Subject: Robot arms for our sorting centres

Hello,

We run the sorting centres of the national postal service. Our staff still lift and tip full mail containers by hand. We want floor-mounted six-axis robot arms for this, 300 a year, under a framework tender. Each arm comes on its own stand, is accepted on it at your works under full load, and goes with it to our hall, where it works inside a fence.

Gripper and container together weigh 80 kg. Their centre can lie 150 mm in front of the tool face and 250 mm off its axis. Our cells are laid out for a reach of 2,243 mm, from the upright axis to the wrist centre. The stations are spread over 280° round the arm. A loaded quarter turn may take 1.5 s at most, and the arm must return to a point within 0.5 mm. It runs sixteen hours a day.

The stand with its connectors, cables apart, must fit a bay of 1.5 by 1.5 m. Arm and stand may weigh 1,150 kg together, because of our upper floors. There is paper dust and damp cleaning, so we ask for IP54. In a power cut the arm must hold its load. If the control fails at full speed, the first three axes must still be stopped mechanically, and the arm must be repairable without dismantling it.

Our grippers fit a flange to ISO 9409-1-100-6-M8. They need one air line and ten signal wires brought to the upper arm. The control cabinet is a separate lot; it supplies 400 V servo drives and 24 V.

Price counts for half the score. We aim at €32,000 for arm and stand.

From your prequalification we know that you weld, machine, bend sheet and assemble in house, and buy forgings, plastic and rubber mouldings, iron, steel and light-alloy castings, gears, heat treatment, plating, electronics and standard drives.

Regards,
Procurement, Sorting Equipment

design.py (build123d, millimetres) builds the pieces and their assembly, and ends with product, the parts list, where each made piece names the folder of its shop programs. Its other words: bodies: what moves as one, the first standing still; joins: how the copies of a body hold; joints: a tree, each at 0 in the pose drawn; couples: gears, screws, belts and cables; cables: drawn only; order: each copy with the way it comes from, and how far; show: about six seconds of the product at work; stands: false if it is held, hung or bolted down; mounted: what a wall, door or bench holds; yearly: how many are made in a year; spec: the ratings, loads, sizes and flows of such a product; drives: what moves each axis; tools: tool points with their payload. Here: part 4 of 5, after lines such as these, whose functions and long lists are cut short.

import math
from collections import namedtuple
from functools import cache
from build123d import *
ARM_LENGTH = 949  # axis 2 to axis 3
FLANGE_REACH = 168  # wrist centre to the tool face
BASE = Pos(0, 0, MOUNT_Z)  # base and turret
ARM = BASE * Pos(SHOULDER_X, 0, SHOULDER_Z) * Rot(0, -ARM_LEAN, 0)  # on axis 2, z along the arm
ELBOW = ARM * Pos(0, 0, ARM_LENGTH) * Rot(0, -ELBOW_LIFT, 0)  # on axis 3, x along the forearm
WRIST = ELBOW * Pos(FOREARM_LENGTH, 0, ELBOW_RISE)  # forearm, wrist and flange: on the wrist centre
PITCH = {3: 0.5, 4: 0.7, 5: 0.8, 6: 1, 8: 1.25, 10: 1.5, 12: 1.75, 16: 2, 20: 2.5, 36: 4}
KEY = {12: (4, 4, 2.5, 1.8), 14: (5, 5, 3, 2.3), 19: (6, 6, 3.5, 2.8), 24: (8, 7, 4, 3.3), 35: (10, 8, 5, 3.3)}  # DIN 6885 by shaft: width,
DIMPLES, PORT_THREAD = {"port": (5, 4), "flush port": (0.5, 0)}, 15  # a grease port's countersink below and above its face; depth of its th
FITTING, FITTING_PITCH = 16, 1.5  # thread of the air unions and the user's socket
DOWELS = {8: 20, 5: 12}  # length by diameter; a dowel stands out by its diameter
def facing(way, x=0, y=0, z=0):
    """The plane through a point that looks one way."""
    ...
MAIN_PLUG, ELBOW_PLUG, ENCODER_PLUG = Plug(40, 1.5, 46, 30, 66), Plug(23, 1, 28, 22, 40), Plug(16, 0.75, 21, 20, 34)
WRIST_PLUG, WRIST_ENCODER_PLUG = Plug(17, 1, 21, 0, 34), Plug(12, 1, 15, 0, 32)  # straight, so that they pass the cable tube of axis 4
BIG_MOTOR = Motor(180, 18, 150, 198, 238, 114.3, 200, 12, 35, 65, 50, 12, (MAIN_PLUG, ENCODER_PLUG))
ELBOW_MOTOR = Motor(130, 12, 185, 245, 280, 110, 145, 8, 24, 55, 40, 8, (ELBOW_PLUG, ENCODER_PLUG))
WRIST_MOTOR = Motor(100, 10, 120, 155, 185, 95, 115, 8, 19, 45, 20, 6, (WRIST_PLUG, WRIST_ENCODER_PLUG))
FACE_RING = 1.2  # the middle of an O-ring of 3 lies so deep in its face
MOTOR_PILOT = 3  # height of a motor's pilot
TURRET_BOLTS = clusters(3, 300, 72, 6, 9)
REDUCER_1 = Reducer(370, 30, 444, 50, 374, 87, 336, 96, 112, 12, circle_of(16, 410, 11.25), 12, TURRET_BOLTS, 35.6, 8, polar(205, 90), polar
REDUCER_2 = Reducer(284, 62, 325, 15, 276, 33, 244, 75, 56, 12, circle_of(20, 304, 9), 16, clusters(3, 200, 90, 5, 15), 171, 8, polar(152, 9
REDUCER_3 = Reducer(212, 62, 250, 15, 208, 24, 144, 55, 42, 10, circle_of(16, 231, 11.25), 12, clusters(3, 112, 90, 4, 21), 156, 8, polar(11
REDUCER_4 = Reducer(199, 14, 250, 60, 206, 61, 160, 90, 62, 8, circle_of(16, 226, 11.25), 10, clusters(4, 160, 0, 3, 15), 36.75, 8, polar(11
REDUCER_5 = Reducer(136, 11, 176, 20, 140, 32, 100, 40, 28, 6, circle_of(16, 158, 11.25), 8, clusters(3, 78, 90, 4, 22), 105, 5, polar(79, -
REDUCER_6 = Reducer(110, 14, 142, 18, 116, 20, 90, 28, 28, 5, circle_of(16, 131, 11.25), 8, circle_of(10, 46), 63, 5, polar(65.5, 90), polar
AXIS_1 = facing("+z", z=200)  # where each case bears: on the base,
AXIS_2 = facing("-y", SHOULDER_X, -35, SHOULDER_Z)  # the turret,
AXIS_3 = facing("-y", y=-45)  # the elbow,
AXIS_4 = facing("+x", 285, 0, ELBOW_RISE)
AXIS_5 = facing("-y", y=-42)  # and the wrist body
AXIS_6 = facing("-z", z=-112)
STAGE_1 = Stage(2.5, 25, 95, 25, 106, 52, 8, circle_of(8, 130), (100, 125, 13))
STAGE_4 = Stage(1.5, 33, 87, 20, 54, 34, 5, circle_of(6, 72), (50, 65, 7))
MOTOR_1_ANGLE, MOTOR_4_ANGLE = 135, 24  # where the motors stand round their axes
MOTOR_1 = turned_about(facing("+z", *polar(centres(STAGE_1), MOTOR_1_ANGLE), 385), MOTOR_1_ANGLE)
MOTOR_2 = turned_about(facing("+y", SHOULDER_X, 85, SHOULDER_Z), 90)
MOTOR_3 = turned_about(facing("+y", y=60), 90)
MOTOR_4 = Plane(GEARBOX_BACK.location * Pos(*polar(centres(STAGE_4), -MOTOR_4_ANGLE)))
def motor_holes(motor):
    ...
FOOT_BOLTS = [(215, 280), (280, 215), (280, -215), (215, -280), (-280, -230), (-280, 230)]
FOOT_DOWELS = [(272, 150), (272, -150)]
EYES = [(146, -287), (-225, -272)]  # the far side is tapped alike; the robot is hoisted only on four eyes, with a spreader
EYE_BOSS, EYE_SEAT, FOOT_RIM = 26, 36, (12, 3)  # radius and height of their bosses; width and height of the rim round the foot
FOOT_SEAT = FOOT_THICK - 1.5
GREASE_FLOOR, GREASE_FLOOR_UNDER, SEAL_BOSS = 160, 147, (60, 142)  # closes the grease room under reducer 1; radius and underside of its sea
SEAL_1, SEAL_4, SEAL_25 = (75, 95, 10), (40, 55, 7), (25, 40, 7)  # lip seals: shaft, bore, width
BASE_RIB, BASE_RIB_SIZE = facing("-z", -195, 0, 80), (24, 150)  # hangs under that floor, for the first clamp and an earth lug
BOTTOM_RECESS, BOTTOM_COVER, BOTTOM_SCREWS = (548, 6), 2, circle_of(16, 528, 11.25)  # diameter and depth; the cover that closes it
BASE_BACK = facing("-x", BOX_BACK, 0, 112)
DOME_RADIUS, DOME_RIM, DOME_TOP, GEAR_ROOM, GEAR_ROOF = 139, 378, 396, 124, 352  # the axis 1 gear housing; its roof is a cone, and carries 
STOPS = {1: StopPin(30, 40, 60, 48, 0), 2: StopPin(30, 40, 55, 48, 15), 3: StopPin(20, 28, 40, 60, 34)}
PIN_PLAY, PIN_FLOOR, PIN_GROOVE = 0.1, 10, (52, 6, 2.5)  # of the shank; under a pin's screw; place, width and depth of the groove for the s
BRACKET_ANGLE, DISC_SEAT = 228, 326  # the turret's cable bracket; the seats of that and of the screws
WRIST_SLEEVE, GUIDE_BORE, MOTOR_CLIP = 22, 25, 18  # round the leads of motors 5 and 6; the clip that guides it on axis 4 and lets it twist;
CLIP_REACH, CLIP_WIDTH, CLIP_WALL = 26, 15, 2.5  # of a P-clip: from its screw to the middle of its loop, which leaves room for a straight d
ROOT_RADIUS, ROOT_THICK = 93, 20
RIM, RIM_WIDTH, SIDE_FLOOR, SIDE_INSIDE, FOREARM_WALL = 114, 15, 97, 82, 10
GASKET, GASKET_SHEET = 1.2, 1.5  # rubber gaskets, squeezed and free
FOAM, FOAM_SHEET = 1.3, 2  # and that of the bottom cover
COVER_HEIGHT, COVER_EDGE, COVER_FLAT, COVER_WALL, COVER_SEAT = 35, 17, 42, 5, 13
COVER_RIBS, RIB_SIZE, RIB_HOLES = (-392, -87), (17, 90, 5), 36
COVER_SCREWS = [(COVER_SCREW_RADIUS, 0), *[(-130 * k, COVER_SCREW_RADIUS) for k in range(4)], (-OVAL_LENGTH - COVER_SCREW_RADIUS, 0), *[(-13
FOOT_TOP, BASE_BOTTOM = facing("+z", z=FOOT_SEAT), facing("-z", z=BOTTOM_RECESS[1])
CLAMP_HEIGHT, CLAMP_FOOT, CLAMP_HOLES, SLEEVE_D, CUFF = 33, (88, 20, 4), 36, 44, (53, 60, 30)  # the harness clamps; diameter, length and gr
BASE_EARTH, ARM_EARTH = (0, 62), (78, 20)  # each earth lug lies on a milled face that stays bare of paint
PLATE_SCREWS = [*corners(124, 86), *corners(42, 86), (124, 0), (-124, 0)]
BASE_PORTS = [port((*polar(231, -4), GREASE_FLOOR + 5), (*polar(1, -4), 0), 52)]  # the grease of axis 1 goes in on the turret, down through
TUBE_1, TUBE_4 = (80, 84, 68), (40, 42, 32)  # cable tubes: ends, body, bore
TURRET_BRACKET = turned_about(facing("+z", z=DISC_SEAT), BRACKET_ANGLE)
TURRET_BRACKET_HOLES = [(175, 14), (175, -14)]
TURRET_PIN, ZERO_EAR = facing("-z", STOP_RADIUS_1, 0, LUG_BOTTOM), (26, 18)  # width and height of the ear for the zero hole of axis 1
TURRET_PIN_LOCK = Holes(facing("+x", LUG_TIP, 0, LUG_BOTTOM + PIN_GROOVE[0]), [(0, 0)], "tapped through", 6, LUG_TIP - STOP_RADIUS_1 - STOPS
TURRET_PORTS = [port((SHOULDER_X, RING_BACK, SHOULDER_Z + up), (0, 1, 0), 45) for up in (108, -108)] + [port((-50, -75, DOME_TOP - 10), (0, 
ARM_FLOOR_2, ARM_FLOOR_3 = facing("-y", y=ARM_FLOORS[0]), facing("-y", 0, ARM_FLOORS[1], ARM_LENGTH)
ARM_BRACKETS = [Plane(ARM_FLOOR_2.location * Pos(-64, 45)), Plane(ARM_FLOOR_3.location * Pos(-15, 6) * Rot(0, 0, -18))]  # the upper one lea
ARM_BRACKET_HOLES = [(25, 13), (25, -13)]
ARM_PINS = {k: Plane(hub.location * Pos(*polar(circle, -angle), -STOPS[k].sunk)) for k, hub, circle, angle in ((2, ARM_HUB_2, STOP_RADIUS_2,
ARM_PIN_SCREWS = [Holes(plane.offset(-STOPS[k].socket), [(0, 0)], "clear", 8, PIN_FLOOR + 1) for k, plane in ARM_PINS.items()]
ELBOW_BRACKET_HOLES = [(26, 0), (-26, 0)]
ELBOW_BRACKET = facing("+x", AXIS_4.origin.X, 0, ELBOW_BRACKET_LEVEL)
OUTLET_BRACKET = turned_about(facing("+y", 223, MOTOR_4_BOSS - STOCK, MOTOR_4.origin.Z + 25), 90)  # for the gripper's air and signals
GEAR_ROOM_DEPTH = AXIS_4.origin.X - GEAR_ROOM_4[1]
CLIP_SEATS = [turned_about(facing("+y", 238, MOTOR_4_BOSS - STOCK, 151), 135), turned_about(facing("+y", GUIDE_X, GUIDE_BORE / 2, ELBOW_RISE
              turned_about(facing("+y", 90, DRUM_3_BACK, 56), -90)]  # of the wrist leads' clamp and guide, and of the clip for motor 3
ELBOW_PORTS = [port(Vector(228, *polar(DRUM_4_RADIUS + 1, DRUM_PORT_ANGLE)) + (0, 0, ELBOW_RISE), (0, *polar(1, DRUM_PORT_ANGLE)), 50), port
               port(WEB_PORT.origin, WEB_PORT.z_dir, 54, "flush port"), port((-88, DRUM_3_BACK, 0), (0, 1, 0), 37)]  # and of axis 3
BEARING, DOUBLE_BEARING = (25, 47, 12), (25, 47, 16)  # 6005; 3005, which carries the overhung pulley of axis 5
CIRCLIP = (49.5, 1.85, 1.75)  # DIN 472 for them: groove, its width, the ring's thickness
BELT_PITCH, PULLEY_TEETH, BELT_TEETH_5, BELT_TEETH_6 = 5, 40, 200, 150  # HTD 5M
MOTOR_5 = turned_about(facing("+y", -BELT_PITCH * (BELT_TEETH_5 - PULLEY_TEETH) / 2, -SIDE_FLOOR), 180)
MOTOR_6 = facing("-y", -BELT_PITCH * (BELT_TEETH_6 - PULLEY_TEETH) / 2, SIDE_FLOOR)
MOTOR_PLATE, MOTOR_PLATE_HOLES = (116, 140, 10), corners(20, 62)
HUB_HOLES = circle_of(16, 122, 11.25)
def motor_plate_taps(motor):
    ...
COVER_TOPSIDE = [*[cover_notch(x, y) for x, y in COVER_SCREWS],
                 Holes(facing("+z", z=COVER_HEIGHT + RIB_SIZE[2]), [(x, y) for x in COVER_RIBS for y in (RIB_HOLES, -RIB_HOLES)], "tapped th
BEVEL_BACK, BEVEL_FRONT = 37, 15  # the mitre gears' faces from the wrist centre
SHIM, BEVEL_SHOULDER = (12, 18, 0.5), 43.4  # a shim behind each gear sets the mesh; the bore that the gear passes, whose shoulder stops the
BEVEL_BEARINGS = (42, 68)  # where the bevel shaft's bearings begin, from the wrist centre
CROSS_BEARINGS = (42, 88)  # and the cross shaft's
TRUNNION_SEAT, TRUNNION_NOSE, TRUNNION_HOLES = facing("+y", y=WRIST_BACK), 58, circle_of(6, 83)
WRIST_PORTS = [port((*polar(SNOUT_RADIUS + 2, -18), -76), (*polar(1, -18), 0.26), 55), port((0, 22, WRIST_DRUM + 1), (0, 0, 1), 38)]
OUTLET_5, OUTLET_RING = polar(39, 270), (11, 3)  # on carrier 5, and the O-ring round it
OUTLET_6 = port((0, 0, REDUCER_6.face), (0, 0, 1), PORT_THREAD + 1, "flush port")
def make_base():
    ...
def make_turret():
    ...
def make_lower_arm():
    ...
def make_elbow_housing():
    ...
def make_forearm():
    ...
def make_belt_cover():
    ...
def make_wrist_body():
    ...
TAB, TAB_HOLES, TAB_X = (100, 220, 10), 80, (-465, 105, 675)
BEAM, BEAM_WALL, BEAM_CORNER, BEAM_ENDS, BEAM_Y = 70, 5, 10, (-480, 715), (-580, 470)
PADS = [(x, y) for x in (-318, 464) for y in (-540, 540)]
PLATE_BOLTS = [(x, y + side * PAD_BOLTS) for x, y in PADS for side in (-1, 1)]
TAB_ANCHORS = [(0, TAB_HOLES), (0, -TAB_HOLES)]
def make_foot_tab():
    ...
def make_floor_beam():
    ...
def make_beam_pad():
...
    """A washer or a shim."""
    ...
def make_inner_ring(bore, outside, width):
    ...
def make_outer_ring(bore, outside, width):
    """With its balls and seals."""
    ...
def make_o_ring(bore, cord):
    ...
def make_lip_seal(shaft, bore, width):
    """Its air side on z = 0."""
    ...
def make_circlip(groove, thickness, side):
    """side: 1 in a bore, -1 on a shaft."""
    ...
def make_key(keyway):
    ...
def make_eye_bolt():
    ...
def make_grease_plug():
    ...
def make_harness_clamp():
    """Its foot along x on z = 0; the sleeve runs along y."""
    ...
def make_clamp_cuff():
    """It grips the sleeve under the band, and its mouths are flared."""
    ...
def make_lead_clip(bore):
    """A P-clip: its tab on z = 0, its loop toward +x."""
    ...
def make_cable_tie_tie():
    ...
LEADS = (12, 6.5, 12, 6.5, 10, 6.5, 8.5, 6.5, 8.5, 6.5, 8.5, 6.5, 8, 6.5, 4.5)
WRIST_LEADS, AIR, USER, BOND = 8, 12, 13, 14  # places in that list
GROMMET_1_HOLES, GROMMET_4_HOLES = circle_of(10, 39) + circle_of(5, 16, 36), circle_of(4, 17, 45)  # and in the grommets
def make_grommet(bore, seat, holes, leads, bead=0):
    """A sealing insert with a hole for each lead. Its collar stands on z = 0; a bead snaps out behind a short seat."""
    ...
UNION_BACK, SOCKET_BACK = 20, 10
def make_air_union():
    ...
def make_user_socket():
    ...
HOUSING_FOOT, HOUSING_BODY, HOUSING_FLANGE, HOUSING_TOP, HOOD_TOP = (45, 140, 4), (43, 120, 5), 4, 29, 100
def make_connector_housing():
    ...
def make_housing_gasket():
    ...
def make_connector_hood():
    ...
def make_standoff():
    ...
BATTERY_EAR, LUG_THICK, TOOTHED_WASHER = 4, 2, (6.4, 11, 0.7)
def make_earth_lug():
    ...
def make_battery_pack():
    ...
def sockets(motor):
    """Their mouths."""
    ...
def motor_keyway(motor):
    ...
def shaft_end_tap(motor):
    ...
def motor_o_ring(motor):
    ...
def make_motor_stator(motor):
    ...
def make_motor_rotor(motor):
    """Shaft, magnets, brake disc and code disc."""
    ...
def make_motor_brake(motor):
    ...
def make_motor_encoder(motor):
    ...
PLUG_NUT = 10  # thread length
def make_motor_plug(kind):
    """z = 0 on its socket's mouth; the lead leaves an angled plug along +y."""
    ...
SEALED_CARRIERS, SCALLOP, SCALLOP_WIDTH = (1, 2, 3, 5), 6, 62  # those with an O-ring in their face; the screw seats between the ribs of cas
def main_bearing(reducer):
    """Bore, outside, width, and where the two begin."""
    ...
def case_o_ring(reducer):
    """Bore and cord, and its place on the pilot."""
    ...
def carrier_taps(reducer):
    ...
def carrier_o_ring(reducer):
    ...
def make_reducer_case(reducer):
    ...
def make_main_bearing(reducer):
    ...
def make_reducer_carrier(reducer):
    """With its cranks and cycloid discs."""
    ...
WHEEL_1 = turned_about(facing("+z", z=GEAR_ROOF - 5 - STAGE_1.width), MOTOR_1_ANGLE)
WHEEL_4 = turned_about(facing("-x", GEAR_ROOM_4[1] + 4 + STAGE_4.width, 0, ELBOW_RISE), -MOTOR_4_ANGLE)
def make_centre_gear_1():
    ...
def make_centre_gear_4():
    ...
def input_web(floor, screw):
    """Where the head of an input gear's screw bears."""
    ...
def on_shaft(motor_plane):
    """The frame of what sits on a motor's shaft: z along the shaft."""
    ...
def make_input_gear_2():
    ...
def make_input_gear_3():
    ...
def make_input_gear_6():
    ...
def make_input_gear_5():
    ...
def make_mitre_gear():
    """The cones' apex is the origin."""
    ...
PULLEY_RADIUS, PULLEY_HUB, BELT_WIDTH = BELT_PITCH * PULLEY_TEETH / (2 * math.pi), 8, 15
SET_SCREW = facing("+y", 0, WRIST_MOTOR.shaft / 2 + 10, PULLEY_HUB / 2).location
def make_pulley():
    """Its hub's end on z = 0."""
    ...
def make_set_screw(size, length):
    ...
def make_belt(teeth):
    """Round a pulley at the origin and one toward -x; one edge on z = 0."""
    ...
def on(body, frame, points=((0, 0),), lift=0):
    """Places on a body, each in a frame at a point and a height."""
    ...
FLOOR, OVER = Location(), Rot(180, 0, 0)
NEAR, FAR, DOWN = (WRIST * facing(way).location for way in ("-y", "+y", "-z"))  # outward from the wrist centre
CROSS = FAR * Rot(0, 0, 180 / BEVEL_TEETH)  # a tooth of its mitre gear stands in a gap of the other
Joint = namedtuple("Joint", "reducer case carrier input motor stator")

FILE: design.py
JOINTS = {
    1: Joint(REDUCER_1, ("base", BASE * AXIS_1.location), ("turret", BASE * AXIS_1.location), ("input 1", BASE * WHEEL_1.location), BIG_MOTOR, ("turret", BASE * MOTOR_1.location)),
    2: Joint(REDUCER_2, ("turret", BASE * AXIS_2.location), ("lower arm", ARM * facing("-y", y=AXIS_2.origin.Y).location), ("rotor 2", BASE * on_shaft(MOTOR_2)), BIG_MOTOR, ("turret", BASE * MOTOR_2.location)),
    3: Joint(REDUCER_3, ("elbow", ELBOW * AXIS_3.location), ("lower arm", ARM * Pos(0, 0, ARM_LENGTH) * AXIS_3.location), ("rotor 3", ELBOW * on_shaft(MOTOR_3)), ELBOW_MOTOR, ("elbow", ELBOW * MOTOR_3.location)),
    4: Joint(REDUCER_4, ("elbow", ELBOW * AXIS_4.location), ("forearm", ELBOW * AXIS_4.location), ("input 4", ELBOW * WHEEL_4.location), WRIST_MOTOR, ("elbow", ELBOW * MOTOR_4.location)),
    5: Joint(REDUCER_5, ("wrist", WRIST * AXIS_5.location), ("forearm", WRIST * AXIS_5.location), ("input 5", NEAR), WRIST_MOTOR, ("forearm", WRIST * MOTOR_5.location)),
    6: Joint(REDUCER_6, ("wrist", WRIST * AXIS_6.location), ("flange", WRIST * AXIS_6.location), ("input 6", DOWN), WRIST_MOTOR, ("forearm", WRIST * MOTOR_6.location))}
ROTORS = {k: (f"rotor {k}", joint.stator[1] * Rot(0, 0, -MOTOR_4_ANGLE * (k == 4))) for k, joint in JOINTS.items()}  # a pinion has a gap toward its wheel
MOTOR_SIZES = {"Main motor": (BIG_MOTOR, (1, 2)), "Elbow motor": (ELBOW_MOTOR, (3,)), "Wrist motor": (WRIST_MOTOR, (4, 5, 6))}

ANCHORS = [(x + u, y + v) for y in BEAM_Y for x in TAB_X for u, v in TAB_ANCHORS]
WASHER, WASHERS = 3, {6: (6.4, 12, 1.6), 10: (10.5, 20, 2)}  # thickness for M16 and M20; sizes of the smaller ones
BOTTOM, PANEL_IN, PANEL_OUT = BASE * BASE_BOTTOM.location, BASE * PANEL.location, BASE * PANEL.offset(CONNECTOR_PLATE[2]).location
HOUSING_SEAT = PANEL_OUT * Pos(0, 0, GASKET)
BOARD_SEAT = PANEL_IN * Pos(*BATTERY_AT) * OVER
BOARD_TOP = PANEL_IN * Pos(*BATTERY_AT, -STANDOFF)
EARTH_LUGS = [("base", PANEL_IN * Pos(*EARTH_AT) * OVER), *on("base", BASE * BASE_RIB.location, [BASE_EARTH]), ("lower arm", ARM * ARM_FLOOR_2.location * Pos(*ARM_EARTH) * Rot(0, 0, -90))]
OUTLET_SEATS = on("elbow", ELBOW * OUTLET_BRACKET.location * OUTLET_TAPS.plane.location, OUTLET_TAPS.points)
HATCH_SEAT = HOUSING_SEAT * Pos(*BATTERY_AT)
BATTERY_SEAT = HATCH_SEAT * OVER
SQUEEZE = (GASKET - GASKET_SHEET) / 2  # a gasket is drawn at its free thickness, so far into each face
COVER_SEATS = [side * Pos(0, 0, RIM) for side in (NEAR, FAR)]
CLAMPS = [("turret", BASE * TURRET_BRACKET.location * Pos(TURRET_CLAMP, 0, SHEET)),
          *[("lower arm", ARM * bracket.location * seat.location) for bracket, seat in zip(ARM_BRACKETS, ARM_CLAMP_SEATS.values())],
          *[("elbow", ELBOW * ELBOW_BRACKET.location * Pos(x, y, SHEET) * Rot(0, 0, -90)) for x, y in ELBOW_CLAMPS],
          ("base", BASE * BASE_RIB.location * Rot(0, 0, -90))]
CLIP_BORES = {"Lead clamp": WRIST_SLEEVE, "Lead guide": GUIDE_BORE, "Motor lead clip": MOTOR_CLIP}
CLIPS = [("elbow", ELBOW * seat.location * turn) for seat, turn in zip(CLIP_SEATS, (Location(), Pos(0, 0, CLIP_WALL) * OVER, Location()))]  # the guide's loop lies over its post
TURRET_BOW = [((-21, -17, 498), (-0.52, -0.2, 0.83)), ((-103, -25, 550), (-1, 0.03, 0.09)), ((-194, -25, 529), (-0.85, -0.14, -0.48)),  # the harness from axis 1 to the turret's clamp: places and directions
              ((-256, -60, 465), (-0.35, -0.54, -0.78)), ((-258, -128, 395), (0.31, -0.77, -0.57))]
TIES = [("turret", BASE * Plane(at, Vector(along).cross(Vector(0, 0, 1)).cross(Vector(along)), along).location * Rot(90, 180, 0)) for at, along in TURRET_BOW[2:4]]  # they keep the sleeve shut
STOP_PINS = {1: ("turret", BASE * TURRET_PIN.location), **{k: ("lower arm", ARM * plane.location) for k, plane in ARM_PINS.items()}}
SLEEVE_SEATS = [place for k, pin in STOPS.items() for place in on(*STOP_PINS[k], lift=pin.free - STOP_SLEEVE_LENGTH - 1)]
PORTS = [(body, frame * hole.plane.offset(-DIMPLES[hole.kind][0]).location) for body, frame, holes in (
    ("base", BASE, BASE_PORTS), ("turret", BASE, TURRET_PORTS), ("elbow", ELBOW, ELBOW_PORTS), ("wrist", WRIST, WRIST_PORTS), ("forearm", NEAR, [HUB_PORT]), (*JOINTS[6].carrier, [OUTLET_6])) for hole in holes]
PLUGS = {k: [joint.stator[1] * socket.location for socket in sockets(joint.motor)] for k, joint in JOINTS.items()}
PLUG_KINDS = {"Main motor plug": (MAIN_PLUG, 0, (1, 2)), "Motor plug": (ELBOW_PLUG, 0, (3,)), "Encoder plug": (ENCODER_PLUG, 1, (1, 2, 3)),  # each on which socket of which motors
              "Wrist motor plug": (WRIST_PLUG, 0, (4, 5, 6)), "Wrist encoder plug": (WRIST_ENCODER_PLUG, 1, (4, 5, 6))}
PULLEYS = [("input 5", NEAR * Pos(0, 0, PULLEY_SEAT)), ("cross shaft", CROSS * Pos(0, 0, PULLEY_SEAT)),
           *[(ROTORS[k][0], ROTORS[k][1] * Pos(0, 0, SIDE_FLOOR - PULLEY_SEAT) * OVER) for k in (5, 6)]]
BELT_EDGE = PULLEY_SEAT + (PULLEY_HUB + PULLEY_LENGTH - BELT_WIDTH) / 2
SHAFT_BEARINGS = [*[("cross shaft", "wrist", CROSS * Pos(0, 0, z)) for z in CROSS_BEARINGS], *[("input 6", "wrist", DOWN * Pos(0, 0, z)) for z in BEVEL_BEARINGS]]
BEARING_1, BEARING_4 = BASE * Pos(0, 0, GEAR_ROOF), JOINTS[4].case[1] * Pos(0, 0, -GEAR_ROOM_DEPTH - STAGE_4.bearing[2])
MITRES = [("cross shaft", CROSS), ("input 6", DOWN)]
PINION_ENDS = {k: JOINTS[k].stator[1] * Pos(0, 0, pinion_blank(stage, JOINTS[k].motor).start) * OVER for k, stage in ((1, STAGE_1), (4, STAGE_4))}
END_WASHERS = {1: (13.5, 44, 4), 4: (6.6, 32, 5), 6: (4.3, 16, 1.5)}  # by axis: bore, outside, thickness; that of axis 4 is a shaft end washer GB/T 892, size 32
BAR_TOP = WRIST * Pos(0, 0, -FLANGE_REACH - ADAPTER)
STACK = BAR_TOP * Pos(LOAD_OFFSET, 0, -BAR[1]) * OVER  # the discs and spacers hang from here
STACK_END = 2 * SPACER_LENGTH + DISCS * DISC_THICK


def keyed(body, frame, keyway):
    return on(body, frame * shaft_keyway(keyway).plane.location)


def dowels(k):
    """That of a reducer's case, and that of its carrier."""
    reducer = JOINTS[k].reducer
    sunk = DOWELS[reducer.dowel] - reducer.dowel
    return on(*JOINTS[k].case, [reducer.case_dowel], -sunk) + on(*JOINTS[k].carrier, [reducer.carrier_dowel], reducer.face - sunk)


def discs(bright):
    return [place for k in range(DISCS) if (k in BRIGHT_DISCS) == bright for place in on("flange", STACK, lift=SPACER_LENGTH + k * DISC_THICK)]


PLACES = {
    "Foot tab": on("base", FLOOR, [(x, y) for y in BEAM_Y for x in TAB_X]),
    "Floor beam": on("base", FLOOR, [(0, y) for y in BEAM_Y], TAB[2] + BEAM / 2),
    "Beam pad": on("base", FLOOR, sorted(PADS, key=lambda pad: pad[1]), TAB[2] + BEAM),
    "Anchor": on("base", FLOOR, ANCHORS),
    "Anchor washer": on("base", FLOOR, ANCHORS, TAB[2]),
    "Anchor nut": on("base", FLOOR, ANCHORS, TAB[2] + WASHER),
    "Floor plate": on("base", BASE),
    "Plate washer": on("base", BASE, PLATE_BOLTS),
    "Foot dowel": on("base", BASE, FOOT_DOWELS, -25),
    "Base": on("base", BASE),
    "Bottom gasket": on("base", BOTTOM, lift=(FOAM - FOAM_SHEET) / 2),
    "Bottom cover": on("base", BOTTOM, lift=FOAM),
    "Bottom screw": on("base", BOTTOM, BOTTOM_SCREWS, FOAM + BOTTOM_COVER),
    "Eye bolt": [("base", BASE * Pos(*eye, EYE_SEAT) * Rot(0, 0, turn)) for eye, turn in zip(EYES, (35, 115))],
    "Connector gasket": on("base", BASE * BASE_BACK.location, lift=SQUEEZE),
    "Connector plate": on("base", PANEL_IN),
    "Housing gasket": on("base", PANEL_OUT, [(x, 0) for x in HOUSINGS], SQUEEZE),
    "Connector housing": on("base", HOUSING_SEAT, [(x, 0) for x in HOUSINGS]),
    "Connector hood": on("base", HOUSING_SEAT, [(x, 0) for x in HOUSINGS]),
    "Standoff": on("base", BOARD_SEAT, BOARD_HOLES),
    "Battery board": on("base", BOARD_TOP, lift=-BOARD[2]),
    "Battery gasket": on("base", PANEL_OUT, [BATTERY_AT], SQUEEZE),
    "Battery cover": on("base", HATCH_SEAT),
    "Battery pack": on("base", BATTERY_SEAT),
    "Earth lug": EARTH_LUGS,
    "Earth washer": [place for lug in EARTH_LUGS for place in on(*lug, lift=LUG_THICK)],
    "Air union": on("base", PANEL_OUT, [AIR_AT]) + OUTLET_SEATS[:1],
    "User socket": OUTLET_SEATS[1:],
    "Outlet bracket": on("elbow", ELBOW * OUTLET_BRACKET.location),
    "Arm dowel": [place for k in (1, 2, 3, 4) for place in dowels(k)],
    "Wrist dowel": dowels(5) + dowels(6),
    "Zero block": on("flange", DOWN * ZERO_SLOT.location),
    "Carrier 4 washer": on(*JOINTS[4].carrier, REDUCER_4.carrier_holes, REDUCER_4.face + ROOT_THICK),
    "Slot washer": [place for side, motor in ((NEAR, MOTOR_5), (FAR, MOTOR_6)) for place in on("forearm", side, motor_plate_taps(motor), SIDE_FLOOR + MOTOR_PLATE[2])],
    "Turret": on("turret", BASE),
    "Lower arm": on("lower arm", ARM),
    "Elbow housing": on("elbow", ELBOW),
    "Forearm": on("forearm", WRIST),
    "Cover gasket": [("forearm", seat * Pos(0, 0, SQUEEZE)) for seat in COVER_SEATS],
    "Belt cover": [("forearm", seat * Pos(0, 0, GASKET)) for seat in COVER_SEATS],
    "Rib plug": [place for seat in COVER_SEATS for place in on("forearm", seat, COVER_TOPSIDE[-1].points, GASKET + COVER_HEIGHT + RIB_SIZE[2] - 0.5)],
    "Wrist body": on("wrist", WRIST),
    "Wrist hub": on("forearm", NEAR),
    "Wrist trunnion": on("wrist", FAR),
    "Cross shaft": on("cross shaft", CROSS),
    "Bevel shaft": on("input 6", DOWN),
    "Tool flange": on("flange", DOWN),
    "Axis 1 cable tube": on(*JOINTS[1].carrier),
    "Axis 4 cable tube": on(*JOINTS[4].carrier),
    "Axis 1 grommet": on("swivel", JOINTS[1].carrier[1], lift=TUBE_1_END),
    "Swivel bearing inner": on("swivel", JOINTS[1].carrier[1], lift=TUBE_1_END - SWIVEL[2]),
    "Swivel bearing outer": on(*JOINTS[1].carrier, lift=TUBE_1_END - SWIVEL[2]),
    "Axis 4 grommet": on("forearm", JOINTS[4].carrier[1] * Rot(0, 0, -90), lift=TUBE_4_END),
    "Axis 1 wheel": on(*JOINTS[1].input),
    "Axis 4 wheel": on(*JOINTS[4].input),
    "Axis 1 pinion": on(*ROTORS[1]),
    "Axis 4 pinion": on(*ROTORS[4]),
    "Motor plate": [JOINTS[k].stator for k in (5, 6)],
    "Turret bracket": on("turret", BASE * TURRET_BRACKET.location),
    "Arm bracket": on("lower arm", ARM * ARM_BRACKETS[0].location),
    "Upper arm bracket": on("lower arm", ARM * ARM_BRACKETS[1].location),
    "Elbow bracket": on("elbow", ELBOW * ELBOW_BRACKET.location),
    "Harness clamp": CLAMPS,
    "Clamp cuff": CLAMPS,
    **{name: [place] for name, place in zip(CLIP_BORES, CLIPS)},
    "Cable tie": TIES,
    "Pin set screw": on("turret", BASE * TURRET_PIN_LOCK.plane.location, lift=-PIN_GROOVE[2]),
    **{f"Axis {k} stop pin": [place] for k, place in STOP_PINS.items()},
    "Stop sleeve": SLEEVE_SEATS[:2],
    "Elbow stop sleeve": SLEEVE_SEATS[2:],
    "Grease plug": PORTS,
    **{name: [(JOINTS[k].stator[0], PLUGS[k][signal]) for k in axes] for name, (_, signal, axes) in PLUG_KINDS.items()},
    "Tube O-ring": on(*JOINTS[1].carrier, lift=TUBE_1_RING),
    "Base seal": on("base", BASE, lift=GREASE_FLOOR - SEAL_1[2]),
    "Outlet O-ring": on(*JOINTS[5].carrier, [OUTLET_5], REDUCER_5.face - FACE_RING),
    "Main motor O-ring": [place for k in (1, 2) for place in on(*JOINTS[k].stator, lift=FACE_RING)],
    "Elbow motor O-ring": on(*JOINTS[3].stator, lift=FACE_RING),
    "Motor 4 O-ring": on(*JOINTS[4].stator, lift=-MOTOR_PILOT - FACE_RING),
    "Trunnion O-ring": on("wrist", FAR, lift=NOSE_RING_AT),
    "Tube seal": on(*JOINTS[4].case, lift=-GEAR_ROOM_DEPTH - 18),
    "Wrist seal": [("forearm", NEAR * Pos(0, 0, CARRIER_5_FACE + SEAL_25[2]) * OVER), ("wrist", FAR * Pos(0, 0, HUB_END - 2) * OVER)],
    "Axis 1 bearing inner": on("input 1", BEARING_1),
    "Axis 1 bearing outer": on("turret", BEARING_1),
    "Axis 4 bearing inner": on("input 4", BEARING_4),
    "Axis 4 bearing outer": on("elbow", BEARING_4),
    "Axis 5 bearing inner": on("input 5", NEAR, lift=HUB_BEARING),
    "Axis 5 bearing outer": on("forearm", NEAR, lift=HUB_BEARING),
    "Shaft bearing inner": [(shaft, frame) for shaft, _, frame in SHAFT_BEARINGS],
    "Shaft bearing outer": [(housing, frame) for _, housing, frame in SHAFT_BEARINGS],
    "Cheek bearing inner": on("wrist", FAR, lift=JOURNAL_START),
    "Cheek bearing outer": on("forearm", FAR, lift=JOURNAL_START),
    "Bore circlip": on("forearm", NEAR, lift=HUB_BEARING + DOUBLE_BEARING[2]) + on("wrist", FAR, lift=CROSS_BEARINGS[0] - CIRCLIP[2]) + on("wrist", DOWN, lift=BEVEL_BEARINGS[1] + BEARING[2]),
    "Trunnion circlip": on("wrist", FAR, lift=SIDE_FLOOR),
    "Main motor key": [place for k in (1, 2) for place in keyed(*ROTORS[k], motor_keyway(BIG_MOTOR))],
    "Elbow motor key": keyed(*ROTORS[3], motor_keyway(ELBOW_MOTOR)),
    "Wrist key": [place for k in (4, 5, 6) for place in keyed(*ROTORS[k], motor_keyway(WRIST_MOTOR))] + keyed("input 5", NEAR, PULLEY_KEY) + keyed("cross shaft", CROSS, PULLEY_KEY),
    "Mitre key": [place for shaft in MITRES for place in keyed(*shaft, BEVEL_KEY)],
    "Input key": keyed("input 6", DOWN, INPUT_6_KEY),
    "Axis 1 end washer": on("rotor 1", PINION_ENDS[1]),
    "Axis 4 end washer": on("rotor 4", PINION_ENDS[4]),
    "Mitre washer": [(body, frame * Pos(0, 0, BEVEL_FRONT) * OVER) for body, frame in MITRES],
    "Mitre gear": MITRES,
    "Mitre shim": [place for shaft in MITRES for place in on(*shaft, lift=BEVEL_BACK)],
    "Pulley": PULLEYS,
    "Set screw": [(body, frame * SET_SCREW) for body, frame in PULLEYS],
    "Axis 5 belt": on("forearm", NEAR, lift=BELT_EDGE),
    "Axis 6 belt": on("forearm", FAR, lift=BELT_EDGE),
    "Tool dowel": on("flange", DOWN, [TOOL_DOWEL], FLANGE_REACH - 9),
    "Test adapter": on("flange", DOWN),
    "Test bar": on("flange", BAR_TOP),
    "Load bolt": on("flange", BAR_TOP, [(LOAD_OFFSET, 0)]),
    "Test spacer": on("flange", STACK) + on("flange", STACK, lift=STACK_END - SPACER_LENGTH),
    "Test disc": discs(False),
    "Bright test disc": discs(True),
    "Load nut": on("flange", STACK, lift=STACK_END)}
for k, joint in JOINTS.items():
    PLACES[f"Reducer {k} case"], PLACES[f"Reducer {k} carrier"], PLACES[f"Reducer {k} input"] = [joint.case], [joint.carrier], [joint.input]
    PLACES[f"Reducer {k} bearing"] = [place for z in main_bearing(joint.reducer)[3] for place in on(*joint.case, lift=z)]
    PLACES[f"Case {k} O-ring"] = on(*joint.case, lift=case_o_ring(joint.reducer)[2])
    if k in SEALED_CARRIERS:
        PLACES[f"Carrier {k} O-ring"] = on(*joint.carrier, lift=joint.reducer.face - FACE_RING)
for name, (_, axes) in MOTOR_SIZES.items():
    PLACES.update({f"{name} {part}": [JOINTS[k].stator for k in axes] for part in ("stator", "brake", "encoder")})
    PLACES[f"{name} rotor"] = [ROTORS[k] for k in axes]


def case_screws(k):
    reducer = JOINTS[k].reducer
    return on(*JOINTS[k].case, reducer.case_holes, reducer.flange_height - SCALLOP * (k == 1))


def carrier_screws(k, grip):
    return on(*JOINTS[k].carrier, JOINTS[k].reducer.carrier_holes, JOINTS[k].reducer.face + grip)


def motor_screws(*axes):
    return [place for k in axes for place in on(*JOINTS[k].stator, motor_holes(JOINTS[k].motor), JOINTS[k].motor.flange)]


def wheel_screws(k, stage):
    return on(*JOINTS[k].input, stage.holes, stage.width - stage.screw - 0.5)


def input_screw(k):
    motor = JOINTS[k].motor
    return on(*JOINTS[k].input, lift=input_web(motor.shaft_length + 1, motor.end_screw))


def through(name, points, lift):
    """Screws through each copy of a piece."""
    return [place for copy in PLACES[name] for place in on(*copy, points, lift)]


SCREWS = {  # ISO 4762, class 12.9, tightened only as 8.8 in or on aluminium: size, length, places
    "Plate bolt": (20, 55, on("base", BASE, PLATE_BOLTS, WASHER)),
    "Foot bolt": (20, 55, on("base", BASE, FOOT_BOLTS, FOOT_SEAT)),
    "Panel screw": (6, 16, on("base", PANEL_OUT, PLATE_SCREWS)),
    "Housing screw": (4, 10, through("Connector housing", HOUSING_HOLES, HOUSING_FLANGE)),
    "Battery screw": (4, 8, through("Battery pack", BATTERY_HOLES, BATTERY_EAR)),
    "Hatch screw": (4, 10, through("Battery cover", HATCH_HOLES, HATCH_COVER[2])),
    "Board screw": (3, 6, on("base", BOARD_SEAT, BOARD_HOLES, STANDOFF + BOARD[2])),
    "Earth screw": (6, 10, through("Earth washer", [(0, 0)], TOOTHED_WASHER[2])),
    "Zero block screw": (4, 16, through("Zero block", ZERO_BLOCK_SCREWS, ZERO_BLOCK[2] - ZERO_BLOCK_SINK)),
    "Case 1 screw": (12, 65, case_screws(1)),
    "Case 2 screw": (12, 35, case_screws(2)),
    "Case 3 screw": (10, 35, case_screws(3)),
    "Case 4 screw": (8, 75, case_screws(4)),
    "Case 5 screw": (6, 30, case_screws(5)),
    "Case 6 screw": (5, 30, case_screws(6)),
    "Carrier 1 screw": (12, 50, on("turret", BASE, TURRET_BOLTS, DISC_SEAT)),
    "Carrier 2 screw": (16, 80, on("lower arm", ARM * ARM_FLOOR_2.location, REDUCER_2.carrier_holes)),
    "Carrier 3 screw": (12, 60, on("lower arm", ARM * ARM_FLOOR_3.location, REDUCER_3.carrier_holes)),
    "Carrier 4 screw": (10, 35, carrier_screws(4, ROOT_THICK + WASHERS[10][2])),
    "Carrier 5 screw": (8, 35, carrier_screws(5, HUB_BACK - CARRIER_5_FACE)),
    "Carrier 6 screw": (8, 25, carrier_screws(6, FLANGE_FLOOR - CARRIER_6_FACE)),
    "Main motor screw": (12, 35, motor_screws(1, 2)),
    "Elbow motor screw": (8, 25, motor_screws(3, 4)),
    "Wrist motor screw": (8, 20, motor_screws(5, 6)),
    "Motor plate screw": (6, 25, through("Slot washer", [(0, 0)], WASHERS[6][2])),
    "Wheel 1 screw": (8, 25, wheel_screws(1, STAGE_1)),
    "Wheel 4 screw": (5, 25, wheel_screws(4, STAGE_4)),
    "Pinion 1 screw": (12, 30, on("rotor 1", PINION_ENDS[1], lift=END_WASHERS[1][2])),
    "Pinion 4 screw": (6, 20, on("rotor 4", PINION_ENDS[4], lift=END_WASHERS[4][2])),
    "Input 2 screw": (12, 40, input_screw(2)),
    "Input 3 screw": (8, 25, input_screw(3)),
    "Input 6 screw": (4, 12, on("input 6", DOWN, lift=input_web(INPUT_6_SEAT + INPUT_6_LENGTH, 4))),
    "Mitre screw": (4, 12, through("Mitre washer", [(0, 0)], END_WASHERS[6][2])),
    "Hub screw": (6, 25, on("forearm", NEAR, HUB_HOLES, HUB_BACK)),
    "Trunnion screw": (5, 16, on("wrist", FAR, TRUNNION_HOLES, TRUNNION_FLANGE)),
    "Cover screw": (5, 25, through("Belt cover", COVER_SCREWS, COVER_SEAT)),
    "Bracket screw": (8, 16, through("Turret bracket", TURRET_BRACKET_HOLES, SHEET) + through("Arm bracket", ARM_BRACKET_HOLES, SHEET) + through("Upper arm bracket", ARM_BRACKET_HOLES, SHEET)
                      + through("Elbow bracket", ELBOW_BRACKET_HOLES, SHEET) + through("Outlet bracket", ARM_BRACKET_HOLES, SHEET)),
    "Clamp screw": (6, 10, through("Harness clamp", [(CLAMP_HOLES, 0), (-CLAMP_HOLES, 0)], CLAMP_FOOT[2])),
    "Clip screw": (6, 14, [place for seat in CLIP_SEATS for place in on("elbow", ELBOW * seat.location, lift=CLIP_WALL)]),
    "Pin screw": (8, 20, [("lower arm", ARM * hole.plane.offset(-PIN_FLOOR).location * OVER) for hole in ARM_PIN_SCREWS]),
    "Tool screw": (8, 65, on("flange", DOWN, TOOL_HOLES, FLANGE_REACH + ADAPTER + BAR[1]))}
PLACES.update({name: places for name, (_, _, places) in SCREWS.items()})


def placed(name, piece):
    return [place * piece for _, place in PLACES[name]]

def screws(name):
    return placed(name, make_cap_screw(*SCREWS[name][:2]))


if __name__ == "__main__":
    assembly = Compound(children=[
        *placed("Base", make_base()),  # Base
        *placed("Turret", make_turret()),  # Turret
        *placed("Lower arm", make_lower_arm()),  # Lower arm
        *placed("Elbow housing", make_elbow_housing()),  # Elbow housing
        *placed("Forearm", make_forearm()),  # Forearm
        *placed("Belt cover", make_belt_cover()),  # Belt cover
        *placed("Wrist body", make_wrist_body()),  # Wrist body
        *placed("Wrist hub", make_wrist_hub()),  # Wrist hub
        *placed("Wrist trunnion", make_wrist_trunnion()),  # Wrist trunnion
        *placed("Cross shaft", make_cross_shaft()),  # Cross shaft
        *placed("Bevel shaft", make_bevel_shaft()),  # Bevel shaft
        *placed("Tool flange", make_tool_flange()),  # Tool flange
        *placed("Axis 1 cable tube", make_axis_1_cable_tube()),  # Axis 1 cable tube
        *placed("Axis 4 cable tube", make_axis_4_cable_tube()),  # Axis 4 cable tube
        *placed("Axis 1 wheel", make_axis_1_wheel()),  # Axis 1 wheel
        *placed("Axis 4 wheel", make_axis_4_wheel()),  # Axis 4 wheel
        *placed("Axis 1 pinion", make_axis_1_pinion()),  # Axis 1 pinion
        *placed("Axis 4 pinion", make_axis_4_pinion()),  # Axis 4 pinion
        *placed("Motor plate", make_motor_plate()),  # Motor plate
        *placed("Cover gasket", make_cover_gasket()),  # Cover gasket
        *placed("Turret bracket", make_turret_bracket()),  # Turret bracket
        *placed("Arm bracket", make_arm_bracket(1)),  # Arm bracket
        *placed("Upper arm bracket", make_arm_bracket(-1)),  # Upper arm bracket
        *placed("Elbow bracket", make_elbow_bracket()),  # Elbow bracket
        *placed("Connector plate", make_connector_plate()),  # Connector plate
        *placed("Connector gasket", make_connector_gasket()),  # Connector gasket
        *placed("Bottom cover", make_bottom_cover()),  # Bottom cover
        *placed("Bottom gasket", make_bottom_gasket()),  # Bottom gasket
        *placed("Battery cover", make_battery_cover()),  # Battery cover
        *placed("Battery gasket", make_battery_gasket()),  # Battery gasket
        *placed("Axis 1 stop pin", make_stop_pin(1)),  # Axis 1 stop pin
        *placed("Axis 2 stop pin", make_stop_pin(2)),  # Axis 2 stop pin
        *placed("Axis 3 stop pin", make_stop_pin(3)),  # Axis 3 stop pin
        *placed("Stop sleeve", make_stop_sleeve(1)),  # Stop sleeve
        *placed("Elbow stop sleeve", make_stop_sleeve(3)),  # Elbow stop sleeve
        *placed("Zero block", make_zero_block()),  # Zero block
        *placed("Outlet bracket", make_outlet_bracket()),  # Outlet bracket
        *placed("Battery board", make_battery_board()),  # Battery board
        *placed("Foot tab", make_foot_tab()),  # Foot tab
        *placed("Floor beam", make_floor_beam()),  # Floor beam
        *placed("Beam pad", make_beam_pad()),  # Beam pad
        *placed("Floor plate", make_floor_plate()),  # Floor plate
        *placed("Test adapter", make_test_adapter()),  # Test adapter
        *placed("Test bar", make_test_bar()),  # Test bar
        *placed("Test spacer", make_test_spacer()),  # Test spacer
        *placed("Test disc", make_test_disc()),  # Test disc
        *placed("Bright test disc", make_test_disc()),  # Bright test disc
        *placed("Reducer 1 case", make_reducer_case(REDUCER_1)),  # Reducer 1 case
        *placed("Reducer 1 carrier", make_reducer_carrier(REDUCER_1)),  # Reducer 1 carrier
        *placed("Reducer 1 bearing", make_main_bearing(REDUCER_1)),  # Reducer 1 bearing
        *placed("Reducer 1 input", make_centre_gear_1()),  # Reducer 1 input
        *placed("Case 1 O-ring", make_o_ring(*case_o_ring(REDUCER_1)[:2])),  # Case 1 O-ring
        *placed("Carrier 1 O-ring", make_o_ring(carrier_o_ring(REDUCER_1), 3)),  # Carrier 1 O-ring
        *screws("Case 1 screw"),  # Case 1 screw
        *screws("Carrier 1 screw"),  # Carrier 1 screw
        *placed("Reducer 2 case", make_reducer_case(REDUCER_2)),  # Reducer 2 case
        *placed("Reducer 2 carrier", make_reducer_carrier(REDUCER_2)),  # Reducer 2 carrier
        *placed("Reducer 2 bearing", make_main_bearing(REDUCER_2)),  # Reducer 2 bearing
        *placed("Reducer 2 input", make_input_gear_2()),  # Reducer 2 input
        *placed("Case 2 O-ring", make_o_ring(*case_o_ring(REDUCER_2)[:2])),  # Case 2 O-ring
        *placed("Carrier 2 O-ring", make_o_ring(carrier_o_ring(REDUCER_2), 3)),  # Carrier 2 O-ring
        *screws("Case 2 screw"),  # Case 2 screw
        *screws("Carrier 2 screw"),  # Carrier 2 screw
        *placed("Reducer 3 case", make_reducer_case(REDUCER_3)),  # Reducer 3 case
        *placed("Reducer 3 carrier", make_reducer_carrier(REDUCER_3)),  # Reducer 3 carrier
        *placed("Reducer 3 bearing", make_main_bearing(REDUCER_3)),  # Reducer 3 bearing
        *placed("Reducer 3 input", make_input_gear_3()),  # Reducer 3 input
        *placed("Case 3 O-ring", make_o_ring(*case_o_ring(REDUCER_3)[:2])),  # Case 3 O-ring
        *placed("Carrier 3 O-ring", make_o_ring(carrier_o_ring(REDUCER_3), 3)),  # Carrier 3 O-ring
        *screws("Case 3 screw"),  # Case 3 screw
        *screws("Carrier 3 screw"),  # Carrier 3 screw
        *placed("Reducer 4 case", make_reducer_case(REDUCER_4)),  # Reducer 4 case
        *placed("Reducer 4 carrier", make_reducer_carrier(REDUCER_4)),  # Reducer 4 carrier
        *placed("Reducer 4 bearing", make_main_bearing(REDUCER_4)),  # Reducer 4 bearing
        *placed("Reducer 4 input", make_centre_gear_4()),  # Reducer 4 input
        *placed("Case 4 O-ring", make_o_ring(*case_o_ring(REDUCER_4)[:2])),  # Case 4 O-ring
        *screws("Case 4 screw"),  # Case 4 screw
        *screws("Carrier 4 screw"),  # Carrier 4 screw
        *placed("Reducer 5 case", make_reducer_case(REDUCER_5)),  # Reducer 5 case
        *placed("Reducer 5 carrier", make_reducer_carrier(REDUCER_5)),  # Reducer 5 carrier
        *placed("Reducer 5 bearing", make_main_bearing(REDUCER_5)),  # Reducer 5 bearing
        *placed("Reducer 5 input", make_input_gear_5()),  # Reducer 5 input
        *placed("Case 5 O-ring", make_o_ring(*case_o_ring(REDUCER_5)[:2])),  # Case 5 O-ring
        *placed("Carrier 5 O-ring", make_o_ring(carrier_o_ring(REDUCER_5), 3)),  # Carrier 5 O-ring
        *screws("Case 5 screw"),  # Case 5 screw
        *screws("Carrier 5 screw"),  # Carrier 5 screw
        *placed("Reducer 6 case", make_reducer_case(REDUCER_6)),  # Reducer 6 case
        *placed("Reducer 6 carrier", make_reducer_carrier(REDUCER_6)),  # Reducer 6 carrier
        *placed("Reducer 6 bearing", make_main_bearing(REDUCER_6)),  # Reducer 6 bearing
        *placed("Reducer 6 input", make_input_gear_6()),  # Reducer 6 input
        *placed("Case 6 O-ring", make_o_ring(*case_o_ring(REDUCER_6)[:2])),  # Case 6 O-ring
        *screws("Case 6 screw"),  # Case 6 screw
        *screws("Carrier 6 screw"),  # Carrier 6 screw
        *placed("Main motor stator", make_motor_stator(BIG_MOTOR)),  # Main motor stator
        *placed("Main motor rotor", make_motor_rotor(BIG_MOTOR)),  # Main motor rotor
        *placed("Main motor brake", make_motor_brake(BIG_MOTOR)),  # Main motor brake
        *placed("Main motor encoder", make_motor_encoder(BIG_MOTOR)),  # Main motor encoder
        *placed("Elbow motor stator", make_motor_stator(ELBOW_MOTOR)),  # Elbow motor stator
        *placed("Elbow motor rotor", make_motor_rotor(ELBOW_MOTOR)),  # Elbow motor rotor
        *placed("Elbow motor brake", make_motor_brake(ELBOW_MOTOR)),  # Elbow motor brake
        *placed("Elbow motor encoder", make_motor_encoder(ELBOW_MOTOR)),  # Elbow motor encoder
        *placed("Wrist motor stator", make_motor_stator(WRIST_MOTOR)),  # Wrist motor stator
        *placed("Wrist motor rotor", make_motor_rotor(WRIST_MOTOR)),  # Wrist motor rotor
        *placed("Wrist motor brake", make_motor_brake(WRIST_MOTOR)),  # Wrist motor brake
        *placed("Wrist motor encoder", make_motor_encoder(WRIST_MOTOR)),  # Wrist motor encoder
        *placed("Main motor plug", make_motor_plug(MAIN_PLUG)),  # Main motor plug
        *placed("Motor plug", make_motor_plug(ELBOW_PLUG)),  # Motor plug
        *placed("Encoder plug", make_motor_plug(ENCODER_PLUG)),  # Encoder plug
        *placed("Wrist motor plug", make_motor_plug(WRIST_PLUG)),  # Wrist motor plug
        *placed("Wrist encoder plug", make_motor_plug(WRIST_ENCODER_PLUG)),  # Wrist encoder plug
        *placed("Mitre gear", make_mitre_gear()),  # Mitre gear
        *placed("Mitre shim", make_ring(*SHIM)),  # Mitre shim
        *placed("Pulley", make_pulley()),  # Pulley
        *placed("Set screw", make_set_screw(5, 10)),  # Set screw
        *placed("Rib plug", make_set_screw(6, 8)),  # Rib plug
        *placed("Pin set screw", make_set_screw(6, 12)),  # Pin set screw
        *placed("Axis 5 belt", make_belt(BELT_TEETH_5)),  # Axis 5 belt
        *placed("Axis 6 belt", make_belt(BELT_TEETH_6)),  # Axis 6 belt
        *placed("Axis 1 bearing inner", make_inner_ring(*STAGE_1.bearing)),  # Axis 1 bearing inner
        *placed("Axis 1 bearing outer", make_outer_ring(*STAGE_1.bearing)),  # Axis 1 bearing outer
        *placed("Axis 4 bearing inner", make_inner_ring(*STAGE_4.bearing)),  # Axis 4 bearing inner
        *placed("Axis 4 bearing outer", make_outer_ring(*STAGE_4.bearing)),  # Axis 4 bearing outer
        *placed("Axis 5 bearing inner", make_inner_ring(*DOUBLE_BEARING)),  # Axis 5 bearing inner
        *placed("Axis 5 bearing outer", make_outer_ring(*DOUBLE_BEARING)),  # Axis 5 bearing outer
        *placed("Shaft bearing inner", make_inner_ring(*BEARING)),  # Shaft bearing inner
        *placed("Shaft bearing outer", make_outer_ring(*BEARING)),  # Shaft bearing outer
        *placed("Cheek bearing inner", make_inner_ring(*CHEEK_BEARING)),  # Cheek bearing inner
        *placed("Cheek bearing outer", make_outer_ring(*CHEEK_BEARING)),  # Cheek bearing outer
        *placed("Bore circlip", make_circlip(CIRCLIP[0], CIRCLIP[2], 1)),  # Bore circlip
        *placed("Trunnion circlip", make_circlip(CHEEK_CIRCLIP[0], CHEEK_CIRCLIP[2], -1)),  # Trunnion circlip
        *placed("Tube seal", make_lip_seal(*SEAL_4)),  # Tube seal
        *placed("Base seal", make_lip_seal(*SEAL_1)),  # Base seal
        *placed("Wrist seal", make_lip_seal(*SEAL_25)),  # Wrist seal
        *placed("Tube O-ring", make_o_ring(CABLE_TUBE_1.grooves[0][0], 3)),  # Tube O-ring
        *placed("Main motor O-ring", make_o_ring(motor_o_ring(BIG_MOTOR), 3)),  # Main motor O-ring
        *placed("Elbow motor O-ring", make_o_ring(motor_o_ring(ELBOW_MOTOR), 3)),  # Elbow motor O-ring
        *placed("Motor 4 O-ring", make_o_ring(WRIST_MOTOR.pilot - 6, 3)),  # Motor 4 O-ring
        *placed("Trunnion O-ring", make_o_ring(*NOSE_RING)),  # Trunnion O-ring
        *placed("Outlet O-ring", make_o_ring(*OUTLET_RING)),  # Outlet O-ring
        *placed("Main motor key", make_key(motor_keyway(BIG_MOTOR))),  # Main motor key
        *placed("Elbow motor key", make_key(motor_keyway(ELBOW_MOTOR))),  # Elbow motor key
        *placed("Wrist key", make_key(motor_keyway(WRIST_MOTOR))),  # Wrist key
        *placed("Mitre key", make_key(BEVEL_KEY)),  # Mitre key
        *placed("Input key", make_key(INPUT_6_KEY)),  # Input key
        *placed("Axis 1 end washer", make_ring(*END_WASHERS[1])),  # Axis 1 end washer
        *placed("Axis 4 end washer", make_ring(*END_WASHERS[4])),  # Axis 4 end washer
        *placed("Mitre washer", make_ring(*END_WASHERS[6])),  # Mitre washer
        *placed("Grease plug", make_grease_plug()),  # Grease plug
        *placed("Harness clamp", make_harness_clamp()),  # Harness clamp
        *placed("Clamp cuff", make_clamp_cuff()),  # Clamp cuff
        *placed("Lead clamp", make_lead_clip(WRIST_SLEEVE)),  # Lead clamp
        *placed("Lead guide", make_lead_clip(GUIDE_BORE)),  # Lead guide
        *placed("Motor lead clip", make_lead_clip(MOTOR_CLIP)),  # Motor lead clip
        *placed("Cable tie", make_cable_tie_tie()),  # Cable tie
        *placed("Swivel bearing inner", make_inner_ring(*SWIVEL)),  # Swivel bearing inner
        *placed("Swivel bearing outer", make_outer_ring(*SWIVEL)),  # Swivel bearing outer
        *placed("Axis 1 grommet", make_grommet(SWIVEL[0], SWIVEL[2], GROMMET_1_HOLES, LEADS, 0.8)),  # Axis 1 grommet
        *placed("Axis 4 grommet", make_grommet(TUBE_4[2], 10, GROMMET_4_HOLES, LEADS[WRIST_LEADS:])),  # Axis 4 grommet
        *placed("Housing gasket", make_housing_gasket()),  # Housing gasket
        *placed("Connector housing", make_connector_housing()),  # Connector housing
        *placed("Connector hood", make_connector_hood()),  # Connector hood
        *placed("Standoff", make_standoff()),  # Standoff
        *placed("Battery pack", make_battery_pack()),  # Battery pack
        *placed("Earth lug", make_earth_lug()),  # Earth lug
        *placed("Earth washer", make_ring(*TOOTHED_WASHER)),  # Earth washer
        *placed("Air union", make_air_union()),  # Air union
        *placed("User socket", make_user_socket()),  # User socket
        *placed("Eye bolt", make_eye_bolt()),  # Eye bolt
        *placed("Foot dowel", make_pin(16, 50)),  # Foot dowel
        *placed("Tool dowel", make_pin(8, 20)),  # Tool dowel
        *placed("Arm dowel", make_pin(8, DOWELS[8])),  # Arm dowel
        *placed("Wrist dowel", make_pin(5, DOWELS[5])),  # Wrist dowel
        *placed("Carrier 4 washer", make_ring(*WASHERS[10])),  # Carrier 4 washer
        *placed("Slot washer", make_ring(*WASHERS[6])),  # Slot washer
        *placed("Anchor", make_pin(16, ANCHOR)),  # Anchor
        *placed("Anchor washer", make_ring(17, 30, WASHER)),  # Anchor washer
        *placed("Anchor nut", make_nut(16, 24, 14.8)),  # Anchor nut
        *placed("Plate washer", make_ring(21, 37, WASHER)),  # Plate washer
        *placed("Load bolt", make_load_bolt()),  # Load bolt
        *placed("Load nut", make_nut(36, 55, 31)),  # Load nut
        *screws("Plate bolt"),  # Plate bolt
        *screws("Foot bolt"),  # Foot bolt
        *placed("Bottom screw", make_bottom_screw()),  # Bottom screw
        *screws("Panel screw"),  # Panel screw
        *screws("Housing screw"),  # Housing screw
        *screws("Battery screw"),  # Battery screw
        *screws("Hatch screw"),  # Hatch screw
        *screws("Board screw"),  # Board screw
        *screws("Earth screw"),  # Earth screw
        *screws("Main motor screw"),  # Main motor screw
        *screws("Elbow motor screw"),  # Elbow motor screw
        *screws("Wrist motor screw"),  # Wrist motor screw
        *screws("Motor plate screw"),  # Motor plate screw
        *screws("Wheel 1 screw"),  # Wheel 1 screw
        *screws("Wheel 4 screw"),  # Wheel 4 screw
        *screws("Pinion 1 screw"),  # Pinion 1 screw
        *screws("Pinion 4 screw"),  # Pinion 4 screw
        *screws("Input 2 screw"),  # Input 2 screw
        *screws("Input 3 screw"),  # Input 3 screw
        *screws("Input 6 screw"),  # Input 6 screw
        *screws("Mitre screw"),  # Mitre screw
        *screws("Hub screw"),  # Hub screw
        *screws("Trunnion screw"),  # Trunnion screw
        *screws("Cover screw"),  # Cover screw
        *screws("Bracket screw"),  # Bracket screw
        *screws("Clamp screw"),  # Clamp screw
        *screws("Clip screw"),  # Clip screw
        *screws("Pin screw"),  # Pin screw
        *screws("Zero block screw"),  # Zero block screw
        *screws("Tool screw"),  # Tool screw
    ])


# ================================================================== the product
def copies(*names):
    return [f"{name}-{k + 1}" for name in names for k in range(len(PLACES[name]))]


def some(name, *numbers):
    return [f"{name}-{k}" for k in numbers]


def xyz(vector):
    return [round(v, 4) for v in vector]


def point(frame, x=0, y=0, z=0):
    return xyz((frame * Pos(x, y, z)).position)


def way(frame, x=0, y=0, z=1):
    return xyz((frame * Pos(x, y, z)).position - frame.position)


def made(name, material, finish, **more):
    return {name: {"folder": name.lower().replace(" ", "_"), "material": material, "finish": finish, **more}}


def bought(name, title, finish="steel", material="steel", **more):
    return {name: {"bought": title, "finish": finish, "material": material, **more}}


def thread(male, size, start, end, pitch=None):
    return {"male": male, "d": size, "pitch": pitch or PITCH[size], "from": xyz(start), "to": xyz(end)}


def tapped(holes):
    return [thread(False, holes.size, holes.plane.from_local_coords((x, y, 0)), holes.plane.from_local_coords((x, y, -holes.depth))) for x, y in holes.points]


def o_ring(name, bore, cord):
    return {name: {"bought": f"ORING {bore}x{cord}", "material": "rubber NBR"}}


def key(name, keyway):
    return bought(name, "parallel key DIN6885 A {} x {} x {}, steel C45".format(*KEY[keyway.shaft][:2], keyway.length))


def bearing(name, title, grams):
    return {**bought(f"{name} inner", title, grams=round(0.3 * grams)), **bought(f"{name} outer", title, grams=round(0.7 * grams))}


CASE_SHARES = {1: 380, 2: 200, 3: 430, 4: 400, 5: 560, 6: 420}  # thousandths of a reducer's mass


def reducer_unit(k, title, kg, case_finish, carrier_finish, input_threads=(), ports=()):
    reducer = JOINTS[k].reducer
    return {**bought(f"Reducer {k} case", title, case_finish, grams=round(kg * CASE_SHARES[k])),
            **bought(f"Reducer {k} carrier", title, carrier_finish, grams=round(kg * (900 - CASE_SHARES[k])), threads=[*tapped(carrier_taps(reducer)), *ports]),
            **bought(f"Reducer {k} bearing", title, grams=round(35 * kg)), **bought(f"Reducer {k} input", title, grams=round(30 * kg), threads=list(input_threads)),
            **o_ring(f"Case {k} O-ring", *case_o_ring(reducer)[:2]), **(o_ring(f"Carrier {k} O-ring", carrier_o_ring(reducer), 3) if k in SEALED_CARRIERS else {})}


def motor_unit(name, title, kg):
    motor = MOTOR_SIZES[name][0]
    power, signal = ([thread(True, plug.thread, socket.origin - socket.z_dir * PLUG_NUT, socket.origin, plug.pitch)] for socket, plug in zip(sockets(motor), motor.plugs))
    return {**bought(f"{name} stator", title, MOTOR_PAINT, grams=round(580 * kg), threads=power), **bought(f"{name} rotor", title, grams=round(240 * kg), threads=tapped(shaft_end_tap(motor))),
            **bought(f"{name} brake", title, MOTOR_PAINT, grams=round(150 * kg)), **bought(f"{name} encoder", title, "black paint", "aluminium", grams=round(30 * kg), threads=signal)}


def motor_plug(name, title):
    plug = PLUG_KINDS[name][0]
    return bought(name, title, "zinc steel", "zinc", threads=[thread(False, plug.thread, (0, 0, -PLUG_NUT), (0, 0, 0), plug.pitch)])


IRON, ALLOY, BLACK, DARK, MOTOR_PAINT = "#55565a paint", "#b4b6ba paint", "#17181b paint", "blackened steel", "#2c2e33 paint"
FITTING_THREAD = [thread(True, FITTING, (0, 0, 0), (0, 0, -SOCKET_BACK), FITTING_PITCH)]
CONNECTOR = ("heavy-duty modular connector set size 24 B, coded: bulkhead housing with two locking levers, hood with gland, and clip-in modules; "
             "power 6 x 70 A 1000 V, 3 x 40 A 690 V and 20 x 16 A 500 V, signal 72 x 10 A 250 V")
SADDLE = f"hinged steel saddle clamp with a slit rubber cuff, for a sleeve of {SLEEVE_D}"
PIECES = {
    **made("Base", "ductile iron", IRON), **made("Turret", "ductile iron", IRON), **made("Lower arm", "ductile iron", IRON),
    **made("Elbow housing", "aluminium A356", ALLOY), **made("Forearm", "aluminium A356", ALLOY), **made("Belt cover", "aluminium A356", ALLOY), **made("Wrist body", "aluminium A356", ALLOY),
    **made("Wrist hub", "steel C45", DARK), **made("Wrist trunnion", "steel C45", "steel"), **made("Tool flange", "steel C45", "steel"),
    **made("Cross shaft", "alloy steel 42CrMo4", "steel"), **made("Bevel shaft", "alloy steel 42CrMo4", "steel"),
    **made("Axis 1 cable tube", "steel C45", "steel"), **made("Axis 4 cable tube", "steel C45", "steel"),
    # The gears are gas nitrided after hobbing
    **{name: entry for gear in ("Axis 1 wheel", "Axis 4 wheel", "Axis 1 pinion", "Axis 4 pinion") for name, entry in made(gear, "alloy steel 42CrMo4", "steel").items()},
    **made("Motor plate", "mild steel S235", DARK), **made("Cover gasket", "rubber NBR", "black rubber"), **made("Connector gasket", "rubber NBR", "black rubber"),
    **made("Turret bracket", "mild steel S235", BLACK), **made("Arm bracket", "mild steel S235", BLACK), **made("Upper arm bracket", "mild steel S235", BLACK), **made("Elbow bracket", "mild steel S235", BLACK),
    **made("Connector plate", "mild steel S235", "zinc steel"), **made("Battery board", "FR4", "green plastic"),
    **made("Foot tab", "mild steel S235", BLACK), **made("Floor beam", "mild steel S235", BLACK), **made("Beam pad", "mild steel S235", BLACK), **made("Floor plate", "mild steel S235", BLACK),
    **made("Bottom cover", "mild steel S235", "zinc steel"), **made("Bottom gasket", "foam", "black rubber"),  # closed-cell
    **made("Battery cover", "mild steel S235", "zinc steel"), **made("Battery gasket", "rubber NBR", "black rubber"),
